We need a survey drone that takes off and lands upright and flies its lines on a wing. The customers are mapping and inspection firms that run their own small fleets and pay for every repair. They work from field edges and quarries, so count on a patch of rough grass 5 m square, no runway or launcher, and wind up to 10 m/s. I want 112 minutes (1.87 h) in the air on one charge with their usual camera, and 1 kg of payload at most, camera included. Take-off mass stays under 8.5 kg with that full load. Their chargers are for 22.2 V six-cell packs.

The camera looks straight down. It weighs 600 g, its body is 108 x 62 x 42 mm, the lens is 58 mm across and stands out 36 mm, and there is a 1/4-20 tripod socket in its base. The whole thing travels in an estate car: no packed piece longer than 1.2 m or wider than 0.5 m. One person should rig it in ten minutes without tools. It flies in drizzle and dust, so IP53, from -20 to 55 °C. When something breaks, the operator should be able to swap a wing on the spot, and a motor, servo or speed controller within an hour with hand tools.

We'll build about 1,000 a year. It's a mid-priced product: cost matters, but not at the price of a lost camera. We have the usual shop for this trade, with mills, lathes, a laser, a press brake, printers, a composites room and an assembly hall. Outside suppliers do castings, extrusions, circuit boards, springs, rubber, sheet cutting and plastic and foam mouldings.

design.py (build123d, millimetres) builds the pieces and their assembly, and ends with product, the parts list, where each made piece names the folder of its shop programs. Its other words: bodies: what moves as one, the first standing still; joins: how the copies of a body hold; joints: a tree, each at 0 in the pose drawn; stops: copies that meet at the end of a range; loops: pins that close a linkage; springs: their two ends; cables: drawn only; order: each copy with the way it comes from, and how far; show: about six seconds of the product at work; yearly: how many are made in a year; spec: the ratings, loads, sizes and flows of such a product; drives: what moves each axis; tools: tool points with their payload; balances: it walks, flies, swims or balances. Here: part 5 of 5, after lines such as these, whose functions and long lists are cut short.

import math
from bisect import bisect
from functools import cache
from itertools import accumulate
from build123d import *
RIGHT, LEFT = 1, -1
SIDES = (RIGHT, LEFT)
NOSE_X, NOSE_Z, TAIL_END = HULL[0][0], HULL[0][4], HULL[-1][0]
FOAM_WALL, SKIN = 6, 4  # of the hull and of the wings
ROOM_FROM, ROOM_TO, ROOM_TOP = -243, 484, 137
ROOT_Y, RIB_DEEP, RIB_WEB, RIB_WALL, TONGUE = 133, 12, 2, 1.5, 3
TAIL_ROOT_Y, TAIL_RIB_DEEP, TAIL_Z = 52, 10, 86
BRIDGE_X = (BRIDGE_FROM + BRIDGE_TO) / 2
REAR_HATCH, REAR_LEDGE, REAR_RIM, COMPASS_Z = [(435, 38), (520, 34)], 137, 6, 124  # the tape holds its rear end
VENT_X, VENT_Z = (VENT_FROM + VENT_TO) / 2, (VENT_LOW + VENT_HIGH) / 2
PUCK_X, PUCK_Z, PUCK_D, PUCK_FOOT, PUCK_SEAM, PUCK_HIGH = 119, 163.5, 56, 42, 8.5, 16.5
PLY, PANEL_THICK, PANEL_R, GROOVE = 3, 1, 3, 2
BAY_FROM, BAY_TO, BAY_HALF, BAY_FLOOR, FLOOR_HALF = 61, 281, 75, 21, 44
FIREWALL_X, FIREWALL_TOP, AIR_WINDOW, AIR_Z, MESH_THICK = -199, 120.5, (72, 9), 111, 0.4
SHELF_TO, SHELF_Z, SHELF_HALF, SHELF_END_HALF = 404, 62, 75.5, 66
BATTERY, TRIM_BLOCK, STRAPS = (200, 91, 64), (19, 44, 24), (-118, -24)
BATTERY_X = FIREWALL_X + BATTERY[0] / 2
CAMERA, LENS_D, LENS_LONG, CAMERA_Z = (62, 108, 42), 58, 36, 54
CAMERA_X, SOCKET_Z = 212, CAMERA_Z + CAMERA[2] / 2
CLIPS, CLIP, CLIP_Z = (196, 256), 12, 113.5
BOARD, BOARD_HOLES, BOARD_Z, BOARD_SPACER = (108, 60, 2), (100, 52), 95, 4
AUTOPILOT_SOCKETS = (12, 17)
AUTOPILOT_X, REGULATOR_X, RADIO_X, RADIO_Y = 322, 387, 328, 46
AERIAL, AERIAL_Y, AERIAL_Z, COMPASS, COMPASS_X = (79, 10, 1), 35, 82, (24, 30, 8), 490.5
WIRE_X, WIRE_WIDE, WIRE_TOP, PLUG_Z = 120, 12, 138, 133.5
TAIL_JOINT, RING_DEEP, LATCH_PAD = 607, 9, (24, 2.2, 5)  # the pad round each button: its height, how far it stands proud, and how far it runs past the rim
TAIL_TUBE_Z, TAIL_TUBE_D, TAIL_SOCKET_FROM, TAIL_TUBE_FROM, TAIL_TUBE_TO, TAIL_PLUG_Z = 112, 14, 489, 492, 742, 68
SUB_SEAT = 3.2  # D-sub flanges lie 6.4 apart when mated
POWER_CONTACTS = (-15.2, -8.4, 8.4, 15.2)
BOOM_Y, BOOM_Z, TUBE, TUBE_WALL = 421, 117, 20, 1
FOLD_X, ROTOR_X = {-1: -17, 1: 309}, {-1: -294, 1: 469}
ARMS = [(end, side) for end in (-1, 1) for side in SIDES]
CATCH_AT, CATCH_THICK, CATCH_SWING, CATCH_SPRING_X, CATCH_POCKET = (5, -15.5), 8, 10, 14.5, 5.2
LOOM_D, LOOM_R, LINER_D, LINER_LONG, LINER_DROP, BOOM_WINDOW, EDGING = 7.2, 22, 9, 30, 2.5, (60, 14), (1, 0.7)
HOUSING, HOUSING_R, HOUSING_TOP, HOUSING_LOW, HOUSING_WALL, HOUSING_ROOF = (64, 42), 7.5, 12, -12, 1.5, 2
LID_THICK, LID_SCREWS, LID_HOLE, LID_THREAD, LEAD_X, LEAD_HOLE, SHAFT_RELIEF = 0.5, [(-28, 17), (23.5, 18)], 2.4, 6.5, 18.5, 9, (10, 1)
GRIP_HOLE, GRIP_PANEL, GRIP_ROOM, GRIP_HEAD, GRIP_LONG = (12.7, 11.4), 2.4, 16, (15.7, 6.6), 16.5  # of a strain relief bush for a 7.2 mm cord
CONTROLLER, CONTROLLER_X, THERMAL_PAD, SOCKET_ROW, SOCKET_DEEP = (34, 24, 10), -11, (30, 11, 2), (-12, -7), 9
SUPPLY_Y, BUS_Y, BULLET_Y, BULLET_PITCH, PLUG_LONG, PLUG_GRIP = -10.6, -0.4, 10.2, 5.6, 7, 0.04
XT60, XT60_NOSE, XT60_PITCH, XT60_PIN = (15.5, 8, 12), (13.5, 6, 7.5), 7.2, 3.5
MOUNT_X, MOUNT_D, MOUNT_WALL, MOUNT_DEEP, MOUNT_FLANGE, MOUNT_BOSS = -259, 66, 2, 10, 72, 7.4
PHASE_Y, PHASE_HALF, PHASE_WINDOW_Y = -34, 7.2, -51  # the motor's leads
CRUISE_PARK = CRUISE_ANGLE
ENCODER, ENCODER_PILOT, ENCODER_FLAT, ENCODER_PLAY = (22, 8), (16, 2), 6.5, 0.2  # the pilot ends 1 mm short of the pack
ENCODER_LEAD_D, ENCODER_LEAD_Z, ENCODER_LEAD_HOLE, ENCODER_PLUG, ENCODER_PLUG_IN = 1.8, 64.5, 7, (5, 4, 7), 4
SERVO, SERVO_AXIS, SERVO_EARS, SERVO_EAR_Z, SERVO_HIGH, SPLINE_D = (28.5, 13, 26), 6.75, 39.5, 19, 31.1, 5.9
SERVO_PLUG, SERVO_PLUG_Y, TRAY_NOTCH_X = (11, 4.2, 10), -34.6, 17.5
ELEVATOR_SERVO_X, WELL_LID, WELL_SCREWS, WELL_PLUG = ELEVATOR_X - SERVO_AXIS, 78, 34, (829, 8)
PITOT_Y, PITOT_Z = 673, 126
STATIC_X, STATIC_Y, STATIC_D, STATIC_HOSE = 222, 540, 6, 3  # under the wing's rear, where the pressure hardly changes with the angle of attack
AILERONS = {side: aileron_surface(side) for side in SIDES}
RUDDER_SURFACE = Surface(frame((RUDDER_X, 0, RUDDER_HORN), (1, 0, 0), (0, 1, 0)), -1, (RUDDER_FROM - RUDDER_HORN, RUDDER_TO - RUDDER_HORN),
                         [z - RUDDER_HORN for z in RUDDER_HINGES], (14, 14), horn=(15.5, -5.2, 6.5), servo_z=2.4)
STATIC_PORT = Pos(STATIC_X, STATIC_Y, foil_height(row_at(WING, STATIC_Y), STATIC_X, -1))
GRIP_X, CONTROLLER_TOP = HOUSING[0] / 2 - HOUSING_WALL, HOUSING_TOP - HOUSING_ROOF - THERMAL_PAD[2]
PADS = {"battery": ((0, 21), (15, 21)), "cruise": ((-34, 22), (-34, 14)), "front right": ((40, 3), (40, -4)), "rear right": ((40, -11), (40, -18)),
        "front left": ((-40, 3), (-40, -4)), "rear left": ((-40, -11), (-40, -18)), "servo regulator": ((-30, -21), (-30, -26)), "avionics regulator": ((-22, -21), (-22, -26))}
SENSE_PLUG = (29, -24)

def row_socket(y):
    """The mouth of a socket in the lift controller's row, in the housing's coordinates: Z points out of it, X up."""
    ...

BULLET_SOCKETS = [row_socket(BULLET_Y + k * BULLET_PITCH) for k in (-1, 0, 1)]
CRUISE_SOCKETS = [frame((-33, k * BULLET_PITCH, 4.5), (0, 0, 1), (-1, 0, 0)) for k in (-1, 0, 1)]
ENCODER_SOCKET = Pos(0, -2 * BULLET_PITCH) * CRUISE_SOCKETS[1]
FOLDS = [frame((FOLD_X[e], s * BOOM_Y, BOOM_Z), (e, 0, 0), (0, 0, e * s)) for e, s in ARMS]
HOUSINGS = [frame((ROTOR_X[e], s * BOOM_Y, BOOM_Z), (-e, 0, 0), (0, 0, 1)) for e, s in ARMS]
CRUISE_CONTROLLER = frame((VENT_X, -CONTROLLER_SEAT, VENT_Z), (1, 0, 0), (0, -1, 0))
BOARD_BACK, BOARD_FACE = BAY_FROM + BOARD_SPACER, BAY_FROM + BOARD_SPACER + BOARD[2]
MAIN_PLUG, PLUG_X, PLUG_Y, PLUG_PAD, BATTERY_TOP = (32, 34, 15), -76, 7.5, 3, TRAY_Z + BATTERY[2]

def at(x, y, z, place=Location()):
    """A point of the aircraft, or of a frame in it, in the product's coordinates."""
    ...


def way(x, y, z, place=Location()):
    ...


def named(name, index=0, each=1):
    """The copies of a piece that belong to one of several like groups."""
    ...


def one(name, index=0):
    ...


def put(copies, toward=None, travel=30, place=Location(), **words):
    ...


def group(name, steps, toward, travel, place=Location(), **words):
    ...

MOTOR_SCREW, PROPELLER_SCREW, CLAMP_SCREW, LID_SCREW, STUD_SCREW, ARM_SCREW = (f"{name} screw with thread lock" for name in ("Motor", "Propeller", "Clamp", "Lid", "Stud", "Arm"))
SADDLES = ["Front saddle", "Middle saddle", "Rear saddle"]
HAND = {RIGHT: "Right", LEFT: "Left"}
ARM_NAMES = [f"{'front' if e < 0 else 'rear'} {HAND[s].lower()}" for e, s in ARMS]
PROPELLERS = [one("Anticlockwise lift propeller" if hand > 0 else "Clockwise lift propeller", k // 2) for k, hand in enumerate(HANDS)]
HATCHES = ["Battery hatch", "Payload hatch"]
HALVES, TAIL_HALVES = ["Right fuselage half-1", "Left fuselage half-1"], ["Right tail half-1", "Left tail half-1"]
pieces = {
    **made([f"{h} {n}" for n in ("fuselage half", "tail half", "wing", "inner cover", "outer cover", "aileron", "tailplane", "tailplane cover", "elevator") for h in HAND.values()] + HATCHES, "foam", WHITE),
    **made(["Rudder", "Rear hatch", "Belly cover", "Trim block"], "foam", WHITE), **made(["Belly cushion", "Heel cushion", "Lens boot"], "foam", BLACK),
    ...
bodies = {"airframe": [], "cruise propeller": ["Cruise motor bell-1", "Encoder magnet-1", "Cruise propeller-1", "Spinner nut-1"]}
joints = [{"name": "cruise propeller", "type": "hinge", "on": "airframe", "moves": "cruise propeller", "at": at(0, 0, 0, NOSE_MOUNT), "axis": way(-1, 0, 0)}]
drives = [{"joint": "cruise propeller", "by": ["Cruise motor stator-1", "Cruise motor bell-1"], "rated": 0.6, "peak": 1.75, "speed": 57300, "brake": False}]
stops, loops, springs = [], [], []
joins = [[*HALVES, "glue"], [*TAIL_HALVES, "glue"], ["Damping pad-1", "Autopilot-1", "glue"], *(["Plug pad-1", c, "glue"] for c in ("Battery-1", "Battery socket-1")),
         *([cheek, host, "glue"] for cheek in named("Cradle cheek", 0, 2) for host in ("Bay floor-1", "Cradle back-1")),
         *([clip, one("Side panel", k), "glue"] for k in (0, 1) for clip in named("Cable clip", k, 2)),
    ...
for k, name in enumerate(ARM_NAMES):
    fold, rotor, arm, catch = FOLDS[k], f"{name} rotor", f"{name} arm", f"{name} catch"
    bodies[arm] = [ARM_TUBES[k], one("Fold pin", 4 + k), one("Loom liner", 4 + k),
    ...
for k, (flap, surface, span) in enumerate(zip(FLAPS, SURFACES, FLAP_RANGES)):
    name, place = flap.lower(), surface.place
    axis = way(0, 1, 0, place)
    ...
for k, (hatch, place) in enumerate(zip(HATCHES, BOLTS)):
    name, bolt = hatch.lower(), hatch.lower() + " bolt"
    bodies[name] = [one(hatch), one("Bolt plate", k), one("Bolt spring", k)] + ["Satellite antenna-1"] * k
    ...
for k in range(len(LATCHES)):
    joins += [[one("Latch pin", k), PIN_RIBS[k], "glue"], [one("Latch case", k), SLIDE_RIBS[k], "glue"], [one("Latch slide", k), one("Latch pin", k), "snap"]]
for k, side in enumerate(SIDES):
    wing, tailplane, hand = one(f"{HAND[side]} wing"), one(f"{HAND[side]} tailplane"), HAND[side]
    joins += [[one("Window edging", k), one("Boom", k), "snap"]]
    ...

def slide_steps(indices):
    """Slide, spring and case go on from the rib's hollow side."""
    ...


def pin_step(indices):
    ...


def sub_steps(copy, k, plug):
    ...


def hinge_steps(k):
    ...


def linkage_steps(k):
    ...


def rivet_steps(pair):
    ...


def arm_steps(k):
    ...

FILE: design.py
def wing_steps(k):
    side, hand, down, arms = SIDES[k], HAND[SIDES[k]], (0, 0, -1), (k, k + 2)
    # The harness, soldered to the wing's plug, is threaded through the boom on the bench and laid in its channel before the covers close it.
    boom = [put(one("Boom", k)), put(named("Boom spacer", k, 3), (0, side, 0), 25), put(one("Window edging", k), (0, 0, 1), 6),
            *(step for n in arms for step in (put(one("Boom fitting", n), (1, 0, 0), 40, FOLDS[n]), *rivet_steps(2 * n),
                                              put(one("Loom liner", n), (1, 0, 0), 50, FOLDS[n]), put(one("Cable bush", n), (1, 0, 0), 16, FOLDS[n]))),
            put([one(n, k) for n in SADDLES], down, 50), put(named("Saddle bolt", k, 3), (0, side, 0), 35), put(named("Saddle nut", k, 3), (0, -side, 0), 10),
            put(one("Front spar", k), (0, -side, 0), 270), put(one("Rear spar", k), (0, -side, 0), 90)]
    rib = [put(one(f"{hand} wing rib")), *slide_steps([2 * k, 2 * k + 1]), *sub_steps(one("Wing plug", k), k, True)]
    return group(f"{hand.lower()} wing", [
        put(one(f"{hand} wing")), *group(f"{hand.lower()} boom", boom, down, 50),
        *group(f"{hand.lower()} wing rib", rib, (0, -side, 0), 150), *[put("Pitot-1", down, 25)] * (side == RIGHT), put(one("Outer spar", k), down, 25),
        put(one(f"{hand} inner cover"), down, 20), *group(f"{hand.lower()} outer cover", [put(one(f"{hand} outer cover")), *[put("Static port-1", (0, 0, 1), 10)] * (side == RIGHT)], down, 20),
        *linkage_steps(k), *arm_steps(k), *arm_steps(k + 2)], (0, side, 0), 140)


def root_rib_steps(k):
    side = SIDES[k]
    return group(f"{HAND[side].lower()} root rib", [put(one(f"{HAND[side]} root rib")), pin_step([2 * k, 2 * k + 1]), *sub_steps(one("Wing socket", k), k, False),
                                                    put(named("Hanging eye", k, 2), (0, side, 0), 8), put(named("Small screw", k, 2), (0, side, 0), 12)], (0, side, 0), 20)


def well_steps():
    """The elevators' servos go in from below, and come out the same way."""
    down = (0, 0, -1)
    return [put("Tail servo tray-1", down, 40), *(put([one("Servo case", k), one("Servo output", k)], down, 40) for k in (3, 4)),
            *(put([one("Servo socket", k), one("Servo plug", k)], down, 40) for k in (3, 4)),
            *group("belly cover", [put("Tail servo lid-1"), put(["Small screw-14", "Small screw-15"], down, 12), put("Belly cover-1", down, 20)], down, 30)]


def tailplane_steps(k):
    side, hand = SIDES[k], HAND[SIDES[k]]
    name, inward = hand.lower(), (0, -side, 0)
    return [*group(f"{name} tail rib", [put(one(f"{hand} tail rib")), pin_step([6 + k]), put(one("Incidence peg", k), (0, side, 0), 10)], (0, side, 0), 20),
            put(one("Drive stud", k), (0, side, 0), 35), put(one(STUD_SCREW, k), (0, side, 0), 40),
            *group(f"{name} tailplane", [
                put(one(f"{hand} tailplane")), put(one("Tailplane spar", k), (0, 0, -1), 20), put(one(f"{hand} tailplane cover"), (0, 0, -1), 15),
                *group(f"{name} tailplane rib", [put(one(f"{hand} tailplane rib")), *slide_steps([6 + k])], inward, 65),
                *group(f"{name} elevator", [put(one(f"{hand} elevator")), put(one("Elevator horn", k), inward, 15)], (1, 0, 0), 60), *hinge_steps(3 + k)], (0, side, 0), 55)]


def hatch_steps(k):
    name = HATCHES[k].lower()
    latch = [put(one("Bolt plate", k)), put(one("Hatch bolt", k), (0, 0, -1), 15), put(one("Bolt spring", k), (0, 0, -1), 10)]
    steps = [put(one(HATCHES[k])), *group(f"{name} latch", latch, (0, 0, 1), 15), *[put("Satellite antenna-1", (0, 0, 1), 15)] * k]
    return group(name, steps, (0, 0, 1), 50)


FROM_LEFT, UP, AFT, FORWARD = (0, -1, 0), (0, 0, 1), (1, 0, 0), (-1, 0, 0)
order = [
    put(HALVES[0]), put("Side panel-1", FROM_LEFT, 90), put([*named("Cable clip", 0, 2), "Right hatch strip-1"], FROM_LEFT, 20),
    *group("nose mount", [put("Nose mount-1"), put(named("Nose insert", 0, 4), FORWARD, 8)], FROM_LEFT, 45),
    *group("firewall", [put("Firewall-1"), put(["Nose screen-1", "Cruise encoder-1"], FORWARD, 10)], FROM_LEFT, 70),
    *group("power bulkhead", [put("Front bulkhead-1"), put(named("Board screw", 0, 4), FORWARD, 20), put(named("Board spacer", 0, 4), AFT, 15), put("Power board-1", AFT, 15),
                              put(named("Board nut", 0, 4), AFT, 10), put("Board roof-1", UP, 20)], FROM_LEFT, 90),
    put("Rear bulkhead-1", FROM_LEFT, 90), put("Battery tray-1", FROM_LEFT, 90),
    *group("camera cradle", [put("Bay floor-1"), put("Lens boot-1", UP, 10), put(named("Cradle cheek", 0, 2), UP, 10), put("Cradle back-1", UP, 45)], FROM_LEFT, 90),
    *group("avionics", [put("Avionics shelf-1"), put(["Damping pad-1", "Servo regulator-1", "Avionics regulator-1", "Telemetry radio-1"], UP, 15), put("Autopilot-1", UP, 15)], FROM_LEFT, 90),
    *group("tail socket", [put("Tail sleeve-1"), put("Tail former-1", FORWARD, 15)], FROM_LEFT, 70), put("Telemetry aerial-1", FROM_LEFT, 50),
    *group("hatch sill", [put("Hatch sill-1"), put("Hatch coaming-1", UP, 10)], FROM_LEFT, 90),
    *group("left fuselage half", [put(HALVES[1]), put("Side panel-2", (0, 1, 0), 90), put([*named("Cable clip", 1, 2), "Port breather-1", "Left hatch strip-1"], (0, 1, 0), 20)], FROM_LEFT, 90),
    put(["Front cross tube-1", "Rear cross tube-1"], (0, 1, 0), 270), *root_rib_steps(0), *root_rib_steps(1),
    *group("fuselage ring", [put("Fuselage ring-1"), pin_step([4, 5]), *sub_steps("Tail socket-1", 2, False)], AFT, 20),
    *group("cruise drive", [put("Motor plate-1"), put(["Cruise motor base-1", "Cruise motor stator-1", "Cruise motor bell-1"], AFT, 50),
                            put(named(MOTOR_SCREW, 4, 4), FORWARD, 10), put("Encoder magnet-1", AFT, 10)], FORWARD, 60), put(named(MOTOR_SCREW, 5, 4), FORWARD, 12),
    *group("cruise controller", [put("Cruise speed controller-1"), *(put(plug, FORWARD, 10) for plug in (*named("Bullet plug", 4, 3), "Encoder plug-1"))], FROM_LEFT, 30),
    put("Vent screen-1", FROM_LEFT, 15), put(["Vent cover-1", "Vent tape-1"], FROM_LEFT, 15), put([*named("Belly cushion", 0, 2), "Heel cushion-1"], (0, 0, -1), 10),
    put("Compass-1", UP, 40), put("Rear hatch-1", UP, 30), put(["Seam tape-1", "Aerial tape-1"], UP, 30),
    *group("tail", [put(TAIL_HALVES[0]), put("Tail tube-1", FROM_LEFT, 20), put("Fin spar-1", FROM_LEFT, 20), put(TAIL_HALVES[1], FROM_LEFT, 20),
                    put("Tailplane joiner-1", (0, 1, 0), 110), *well_steps(),
                    *group("tail ring", [put("Tail ring-1"), *slide_steps([4, 5]), *sub_steps("Tail plug-1", 2, True)], FORWARD, 130),
                    *linkage_steps(2), *tailplane_steps(0), *tailplane_steps(1)], AFT, 125),
    *wing_steps(0), *wing_steps(1),
    put("Camera-1", UP, 160), put("Camera screw-1", AFT, 12),
    *({"put": [block], "path": [at(-100, 0, 0), at(0, 0, 130)]} for block in named("Trim block", 0, 3)),
    put("Battery-1", UP, 130), put(named("Battery strap", 0, 2), in_place="tied"),
    put("Plug pad-1", UP, 60), put(["Battery socket-1", "Battery plug-1"], UP, 60), *hatch_steps(0), *hatch_steps(1),
    # The bridge's cleats are glued in with the hatches shut, which sets the reach of their bolts.
    *group("bridge", [put("Hatch bridge-1"), put("Safety switch-1", UP, 20), put(named("Bridge cleat", 0, 2), (0, 0, -1), 10), put(named("Bridge screw", 0, 4), UP, 15)], UP, 25),
    put(PROPELLERS, UP, 15), put(named(PROPELLER_SCREW, 0, 8), UP, 12), put("Cruise propeller-1", FORWARD, 30), put("Spinner nut-1", FORWARD, 15)]

# Wiring
RED, DARK, SIGNAL, PHASE = "red silicone", "black silicone", "#d9822b plastic", "#2a2a2c silicone"


def bent(corners, radius):
    """Points and directions along a way with round corners."""
    points = [c[0] if len(tuple(c)) == 2 else Vector(c) for c in corners]
    ways = [(b - a).normalized() for a, b in zip(points, points[1:])]
    spots = [(points[0], ways[0])]
    for corner, point, before, after in zip(corners[1:], points[1:-1], ways, ways[1:]):
        reach = max(radius * math.tan(math.radians(before.get_angle(after)) / 2), 1.5)
        spots += [corner] if len(tuple(corner)) == 2 else [(point - before * reach, before), (point + after * reach, after)]
    return [*spots, (points[-1], ways[-1])]


def cable(d, finish, corners, body="airframe", first=None, beyond=None):
    """A run through its corners, each rounded to more than three diameters. `first` and `beyond` put its start or its far part on another body."""
    spots = bent(corners, 3.3 * d)
    owners = [beyond[0] if beyond and beyond[1] * (p.X - FOLD_X[beyond[1]]) > 0 else body for p, _ in spots]
    return {"d": d, "finish": finish, "through": [[owner, at(*p), way(*w)] for owner, (p, w) in zip([first or body] + owners[1:], spots)]}


def servo_lead(corners, across):
    """Ground, plus and signal side by side."""
    return [cable(1, colour, [Vector(c) + Vector(across) * k for c in corners]) for k, colour in zip((-1, 0, 1), (DARK, RED, SIGNAL))]


def tray_leads(surface, side, feed, across):
    """From the wing's or the tail's plug to the socket in a servo's tray, and from the servo to its plug."""
    def spots(*places):
        return [Vector(p.X, side * p.Y, p.Z) for p in (surface.in_tray(*place) for place in places)]
    long, turn, out = SERVO_PLUG[0], -SERVO[0] / 2 - 4.4, SERVO_PLUG_Y + 6.9
    return [*servo_lead([*feed, *spots((TRAY_NOTCH_X, SERVO_PLUG_Y - 10), (TRAY_NOTCH_X, SERVO_PLUG_Y), (long, SERVO_PLUG_Y))], across),
            *servo_lead(spots((-SERVO[0] / 2, out), (turn, out), (turn, SERVO_PLUG_Y), (-long, SERVO_PLUG_Y)), across)]


def elevator_leads(side):
    y, z, front, back = side * WELL_PLUG[1], TAIL_Z + (SERVO[1] - SERVO_PLUG[1]) / 2, WELL_PLUG[0] - SERVO_PLUG[0], WELL_PLUG[0] + SERVO_PLUG[0]
    return [*servo_lead([(TAIL_LEADS, 3.2 * side, TAIL_PLUG_Z), (760, 3.2 * side, 72), (front - 5.5, 3.2 * side, 74), (front - 5.5, y, z), (front, y, z)], (0, 1, 0)),
            *servo_lead([(back, y, z), (back + 3.6, y, z), (back + 3.6, y, TAIL_Z - 3), (ELEVATOR_SERVO_X - SERVO[0] / 2, y, TAIL_Z - 3)], (0, 1, 0))]


def pad(name, pole, x=BOARD_FACE):
    """Where a wire enters the power board, or a point in line with it."""
    return x, PADS[name][pole][0], BOARD_Z + PADS[name][pole][1]


def socket(column, row, rise):
    """The last two corners of a lead that drops into one of the autopilot's sockets."""
    x, y = AUTOPILOT_X + column * AUTOPILOT_SOCKETS[0], row * AUTOPILOT_SOCKETS[1]
    return [(x, y, SHELF_Z + 26 + rise), (x, y, SHELF_Z + 22)]


def loom(side, column, row):
    """A lead's way through the clips on a side panel, clear of the payload, and on through the rear bulkhead."""
    y, z = BAY_HALF - 4 - 4.5 * column, CLIP_Z + 3 * row
    return [(CLIPS[0] - 8, side * y, z), (CLIPS[1] + 7, side * y, z), (BAY_TO + 8, side * (y - 14), z - 5)]


def along_wall(start, x, side, column, row):
    """From the board to a side panel, under the wings' feeds, and up into the loom."""
    (_, y, z), wall = start, side * (BAY_HALF - 4 - 4.5 * column)
    return [start, (x, y, z), (x, wall, 66 + 3 * row), (150 - 3 * row, wall, 66 + 3 * row), *loom(side, column, row)]


def supply_cables(pole):
    colour, s, front = (RED, DARK)[pole], 1 - 2 * pole, BATTERY_X - BATTERY[0] / 2
    y, z, drop = pad("battery", pole)[1], BATTERY_TOP + PLUG_PAD + MAIN_PLUG[2] / 2, 39 + 5.5 * pole
    return [
        cable(6.8, colour, [(front + 12, y, BATTERY_TOP + 2.5), (front + 42, y, z), (PLUG_X - MAIN_PLUG[0], y, z)]),
        cable(6.8, colour, [(PLUG_X + MAIN_PLUG[0], y, z), (-20, y, z), pad("battery", pole, 30), pad("battery", pole, BOARD_BACK)]),
        cable(4.4, colour, [pad("cruise", pole, BOARD_BACK), pad("cruise", pole, drop), (drop, -64, pad("cruise", pole)[2] - 2), (drop, -70, VENT_Z + 4 * s), (VENT_X + 33, -70, VENT_Z + 4 * s)]),
        cable(2.4, colour, [*along_wall(pad("servo regulator", pole), 81 - 4 * pole, LEFT, pole, -1),
                            (352, -28 + 3 * pole, 105), (359, 8 + 3 * pole, 95), (359, 8 + 3 * pole, SHELF_Z + 7), (REGULATOR_X - 16.5, 8 + 3 * pole, SHELF_Z + 7)]),
        cable(1.8, colour, [*along_wall(pad("avionics regulator", pole), 90 - 4 * pole, LEFT, pole, 0),
                            (300, -RADIO_Y + 2 * s, SHELF_Z + 5), (RADIO_X - 18, -RADIO_Y + 2 * s, SHELF_Z + 5)]),
        cable(1.4, colour, [(RADIO_X + 18, -RADIO_Y + 2 * s, SHELF_Z + 5), (356, -RADIO_Y + 2 * s, SHELF_Z + 5), (356, -RADIO_Y + 2 * s, 98), *socket(1 + s / 8, -1, 10)]),
        cable(2, colour, [(REGULATOR_X - 8 + 2 * s, -17, SHELF_Z + 13), (REGULATOR_X - 8 + 2 * s, -17, 100 + 1.5 * s), *socket(2 - s / 8, -1, 12 + 1.5 * s)])]


# The service loop: a bow in the wing's cell, between the spars. It holds 36 mm in reserve, and a fold draws 26.
LOOP_Y, LOOP_OUT, LOOP_LOW, LOOM_APART, LOOM_HIGH, LOOM_RUN = (305, 331.5, 338.7, 375.3, 382.5), 35, 126, 6.4, 135.6, (BOOM_Y + 2, BOOM_Z + 2)
# Each phase lead's place in the grommet, the height of its first bend, the corner of its bow beside the loom, and X of its last bend
PHASE_WAYS = [(-1.6, 0, 7, (10, 8, -7), -3), (0.8, -1.4, 5, (24, 23, -7), 5), (0.8, 1.4, 5, (15, 13, 1), 4)]

def loom_way(end, side):
    """From the service loop down through the boom's window, over the spacers, through the fold's liners and the arm to the strain relief bush."""
    near, far, fold, (y, z), low = WIRE_X + end * LOOM_APART, WIRE_X + end * (LOOM_APART + LOOP_OUT), FOLD_X[end], LOOM_RUN, BOOM_Z - LINER_DROP
    loop = [(far, v, LOOP_LOW) if k in (2, 3) else (near, v, LOOM_HIGH) for k, v in enumerate(LOOP_Y)]
    boom = [(near, y, LOOM_HIGH), (near + end * 24.2, y, z), (fold - end * 75, y, z), (fold - end * 48, BOOM_Y, low), (fold - end * 10.5, BOOM_Y, low), (fold - end * 1.5, BOOM_Y, BOOM_Z)]
    return bent([(u, side * v, w) for u, v, w in (*loop, *boom, (ROTOR_X[end] - end * (GRIP_X - GRIP_HEAD[1]), BOOM_Y, BOOM_Z))], LOOM_R)


def in_loom(spots, offset):
    """A lead's way in the sleeve, from its place beside the loom's axis at the bush."""
    lead, last = [], spots[-1][1]
    for point, heading in reversed(spots):
        if last.get_angle(heading) > 0.01:
            offset = offset.rotate(Axis((0, 0, 0), last.cross(heading)), last.get_angle(heading))
        lead, last = [(point + offset, heading), *lead], heading
    return lead


def fan_out(start, plug):
    """From the bush to a plug's tail, in two like arcs."""
    point, heading = start
    chord = (plug - point).normalized()
    return [((point + plug) / 2, chord * 2 * chord.dot(heading) - heading), (plug - heading * 0.5, heading), plug]


def lift_cables(end, side):
    """Each motor has its own pair of leads and of contacts, from the board to its controller's XT60; they and the bus share a braided sleeve."""
    name, housing = ARM_NAMES[ARMS.index((end, side))], HOUSINGS[ARMS.index((end, side))]
    arm, spots, runs = (f"{name} arm", end), loom_way(end, side), []
    for pole, colour in enumerate((RED, DARK)):
        x, (_, y, z), s = WIRE_X + POWER_CONTACTS[end + 1 + pole], pad(name, pole), 1 - 2 * pole
        lead, plug = in_loom(spots, Vector(0, -end * s * 1.7, 0)), housing * row_socket(SUPPLY_Y + s * XT60_PITCH / 2) * Pos(0, 0, XT60[2])
        runs += [cable(3.4, colour, [pad(name, pole), (80, y, z), (80, side * 64, z), (x, side * 64, z), (x, side * 64, PLUG_Z), (x, side * SUB_INNER, PLUG_Z)]),
                 cable(3.4, colour, [(x, side * SUB_OUTER, PLUG_Z), (x, side * 152, PLUG_Z), lead[0][0] - lead[0][1] * 60, *lead, *fan_out(lead[-1], plug.position)], beyond=arm)]
    lead, plug = in_loom(spots, Vector(0, 0, 2.2)), housing * row_socket(BUS_Y) * Pos(0, 0, 3)
    phases = [[(LEAD_X + dx, y, HOUSING_TOP + 5.5), (LEAD_X + dx, y, z), bow, (x, socket.position.Y, SOCKET_ROW[1]), (socket * Pos(0, 0, PLUG_LONG)).position]
              for (dx, y, z, bow, x), socket in zip(PHASE_WAYS, BULLET_SOCKETS)]
    return [*runs, cable(1.6, SIGNAL, [(WIRE_X, side * SUB_OUTER, PLUG_Z + 2 + end), lead[0][0] - lead[0][1] * 60, *lead, *fan_out(lead[-1], plug.position)], beyond=arm),
            cable(LOOM_D, "black fabric", [spots[0][0], *spots[1:-1], spots[-1][0]], beyond=arm),
            *(cable(2.8, PHASE, [(housing * Pos(*corner)).position for corner in corners], body=arm[0]) for corners in phases)]


def wing_cables(side):
    notch = AILERONS[RIGHT].in_tray(TRAY_NOTCH_X, 0)
    feed = [(WIRE_X, SUB_OUTER, PLUG_Z - 1), (WIRE_X, 440, PLUG_Z - 1), (WIRE_X + 3, 630, notch.Z)]
    return [*lift_cables(-1, side), *lift_cables(1, side), *tray_leads(AILERONS[RIGHT], side, [(x, side * y, z) for x, y, z in feed], (0, 0, 1)),
            cable(3, SIGNAL, [(WIRE_X, side * SUB_INNER, PLUG_Z), (WIRE_X, side * 70, PLUG_Z), (WIRE_X + 20, side * 70, CLIP_Z + 3), *loom(side, 0, 1), *socket(-2, side, 18)])]


def cruise_phase(k):
    """From its bullet in the controller through the firewall, and past the bell in a groove of the foam."""
    z, turn, plug = NOSE_Z + 4.6 * k, MOUNT_X + 2.3, (CRUISE_CONTROLLER * CRUISE_SOCKETS[k + 1] * Pos(0, 0, PLUG_LONG)).position
    return cable(4.4, PHASE, [plug, (-90, plug.Y, plug.Z), (-125, PHASE_WINDOW_Y - 2, z), (-209, PHASE_WINDOW_Y, z), (-232, PHASE_Y, z), (turn, PHASE_Y, z), (turn, -15, z)])


def encoder_lead():
    """From its plug in the controller under the phases, through its own hole in the firewall, and along that to the encoder's side."""
    face, z, plug = FIREWALL_X - PLY, ENCODER_LEAD_Z, (CRUISE_CONTROLLER * ENCODER_SOCKET * Pos(0, 0, ENCODER_PLUG[2] - ENCODER_PLUG_IN)).position
    return cable(ENCODER_LEAD_D, SIGNAL, [plug, (-76, plug.Y, z + 1), (-92, plug.Y, z + 1), (-125, PHASE_WINDOW_Y - 2, z), (face + 12, PHASE_WINDOW_Y, z), (face - 7, PHASE_WINDOW_Y, z),
                                          (face - 3, -22, NOSE_Z), (face - 3, -ENCODER[0] / 2, NOSE_Z)])


SUB_INNER, SUB_OUTER, TAIL_LEADS = ROOT_Y - SUB_SEAT - 5.4, ROOT_Y + SUB_SEAT + 5.4, TAIL_JOINT + SUB_SEAT + 5.4
STATIC_BARB = (STATIC_PORT * Pos(-9, 0, SKIN + 2.2)).position
RUDDER_LEAD = RUDDER_SURFACE.in_tray(TRAY_NOTCH_X, 0)

# Rails
#   22.2 V: the 6S 28 Ah pack, about 55 A in the hover, 134 A in a transition and 235 A at all peaks; 8 AWG through the anti-spark plug (180 A, 300 A peak),
#     the one hard disconnect, to the power board, which is laid out for 235 A. The motors' feeds have no fuse, which would drop the aircraft: the controllers limit their current.
#   6 V 10 A: the servo regulator, on the board's 7 A fuse; through the autopilot's servo rail to the five servos (1.5 A stalled each) and the airspeed sensor.
#   5 V 3 A: the avionics regulator, on the board's 2 A fuse; to the autopilot, which feeds radio, satellite antenna, compass and camera.
# Loads
#   Lift motors, 39 A peak: each on a 50 A controller in its housing, with its own pair of 14 AWG from the board and its own pair of 40 A contacts in the wing's 9W4.
#     The pair ends in a keyed XT60 (60 A peak) behind a strain relief; each phase has a bullet plug (70 A).
#   Cruise motor, 79 A peak: on the 100 A controller behind the vent cover; supply and phases are 12 AWG, and the phases plug in there. No motor has a brake: the controllers brake and commutate.
#   Cruise encoder: 5 V, ground and the absolute angle, by a shielded lead to a keyed plug on the cruise controller. At zero throttle that brakes the propeller, turns it level
#     and holds it there, and reports the angle over CAN. The autopilot descends to land only on "parked", and frees the propeller only 2 m or more above the ground.
#   The 9W4's five small contacts carry 6 V, its own ground, the aileron's signal and a CAN pair, on which the lift controllers and the digital airspeed sensor hang.
#   Elevator and rudder servos: the autopilot, through the nine-pin connector in the tail joint. Each of the five servos has its plug under its lid.
#   Pack voltage and current: the board's divider and zero-drift shunt amplifier (10 mV an ampere, offset 0.25 A at most), to the autopilot's analogue inputs.
#   Airspeed: total pressure from the pitot, static pressure by a hose from the flush port in the right wing's underside.
#   Compass: under the rear hatch, 350 mm from the nearest motor lead. Radio: a coaxial lead to its upright dipole in the rear bay.
#   Safety switch: an input of the autopilot, which holds all motor and servo outputs off until it is pressed.
cables = [
    *supply_cables(0), *supply_cables(1), *wing_cables(RIGHT), *wing_cables(LEFT), *(cruise_phase(k) for k in (-1, 0, 1)), encoder_lead(),
    cable(2, SIGNAL, [(42, PITOT_Y - 2, PITOT_Z + 4), (60, PITOT_Y - 2, PITOT_Z + 6), (WIRE_X - 4, PITOT_Y - 2, PITOT_Z + 6), (WIRE_X - 4, 550, 130), (WIRE_X, 440, 129.5), (WIRE_X, 200, 129.5),
                      (WIRE_X + 2, SUB_OUTER, PLUG_Z - 2)]),
    cable(STATIC_HOSE, "clear silicone", [(42, PITOT_Y + 2, PITOT_Z + 4), (60, PITOT_Y + 2, PITOT_Z + 6), (WIRE_X - 1, PITOT_Y + 2, PITOT_Z + 6), (WIRE_X - 1, STATIC_Y, PITOT_Z + 6),
                                          (STATIC_X - 24, STATIC_Y, STATIC_BARB.Z), STATIC_BARB]),
    cable(1.6, SIGNAL, [(VENT_X + 33, -75, VENT_Z), (34, -75, VENT_Z), (54, -73, 88), (68, -71, 88), (146, -70, 100), *loom(LEFT, 1, 1), *socket(-1, -1, 14)]),
    cable(2.4, SIGNAL, [*along_wall((BOARD_FACE + 4, SENSE_PLUG[0], BOARD_Z + SENSE_PLUG[1]), 86, RIGHT, 0, -1), *socket(-1, 1, 14)]),
    cable(1.6, SIGNAL, [(BRIDGE_X, 0, 154), (BRIDGE_X, 0, 132), (44, 68, 112), (70, 70, 106), (146, 69, 102), *loom(RIGHT, 1, -1), *socket(0, 1, 20)]),
    cable(3, DARK, [(PUCK_X, 0, PUCK_Z), (PUCK_X, 0, 138), (146, 59, 124), (146, 59, 66), (171, 62, 66), (171, 64, CLIP_Z + 3), *loom(RIGHT, 1, 1), *socket(-2, 0, 24)], first="payload hatch"),
    cable(2, DARK, [(CAMERA_X - 21, 32, CAMERA_Z + CAMERA[2]), (CAMERA_X - 21, 32, 108), (178, 50, CLIP_Z), (178, 66.5, CLIP_Z), *loom(RIGHT, 1, 0), *socket(-1, 0, 20)]),
    cable(2, SIGNAL, [(RADIO_X + 25, RADIO_Y - 8, SHELF_Z + 6), (362, RADIO_Y - 8, SHELF_Z + 6), (362, RADIO_Y - 8, 102), *socket(1, 1, 14)]),
    cable(1.4, DARK, [(RADIO_X + 25, RADIO_Y + 4, SHELF_Z + 6), (410, RADIO_Y + 4, SHELF_Z + 6), (ROOM_TO - 20, AERIAL_Y, AERIAL_Z), (ROOM_TO - AERIAL[2], AERIAL_Y, AERIAL_Z)]),
    cable(2, SIGNAL, [(COMPASS_X - COMPASS[0] / 2, 0, COMPASS_Z + 4), (450, 0, COMPASS_Z + 4), (400, 17, 112), *socket(2, 1, 20)]),
    cable(4, SIGNAL, [(TAIL_JOINT - SUB_SEAT - 5.4, 0, TAIL_PLUG_Z), (460, 0, TAIL_PLUG_Z), (395, 0, 104), *socket(2, 0, 16)]),
    *elevator_leads(RIGHT), *elevator_leads(LEFT),
    *tray_leads(RUDDER_SURFACE, 1, [(TAIL_LEADS, 0, TAIL_PLUG_Z + 2), (RUDDER_LEAD.X, 0, 74), (RUDDER_LEAD.X, RUDDER_LEAD.Y, 120)], (0, 1, 0))]

ROTORS = [f"{name} rotor" for name in ARM_NAMES]
CONTROLS = ["right aileron servo", "left aileron servo", "rudder servo", "right elevator", "left elevator"]
show = [{"move": {**dict(zip(CONTROLS, (22, -28, 19, 22, 22))), "cruise propeller": CRUISE_PARK}, "seconds": 0.7},
        {"move": dict(zip(CONTROLS, (-28, 22, -19, -22, -22))), "seconds": 0.8},
        {"move": {**dict.fromkeys(CONTROLS, 0), **dict.fromkeys(ROTORS, 1080)}, "seconds": 1.1, "steady": True},
        {"move": {**dict.fromkeys(ROTORS, 1890), "cruise propeller": 720}, "seconds": 0.8, "steady": True},
        {"move": {"cruise propeller": 1800 + CRUISE_PARK, "right elevator": 12, "left elevator": 12}, "seconds": 1, "steady": True},
        {"move": dict.fromkeys(ROTORS, 2610), "seconds": 0.8, "steady": True},
        {"move": {f"{name} catch": CATCH_SWING for name in ARM_NAMES}, "seconds": 0.3}, {"move": {f"{name} fold": 88 for name in ARM_NAMES}, "seconds": 1.2}]

product = {
    "name": "VTOL fixed-wing survey drone", "yearly": 1000, "pieces": pieces, "bodies": bodies, "joins": joins, "joints": joints, "drives": drives, "stops": stops,
    "loops": loops, "springs": springs, "cables": cables, "order": order, "show": show, "balances": True,
    "tools": [{"on": "Camera-1", "at": at(CAMERA_X, 0, CAMERA_Z), "payload_kg": 1}],
    "spec": {"size": [2100, 1248, None], "grams": 7100, "volts": 22.2, "watts": 260, "run_hours": 1.87, "ip": 53, "use": "outdoor", "celsius": [-20, 55]},
}
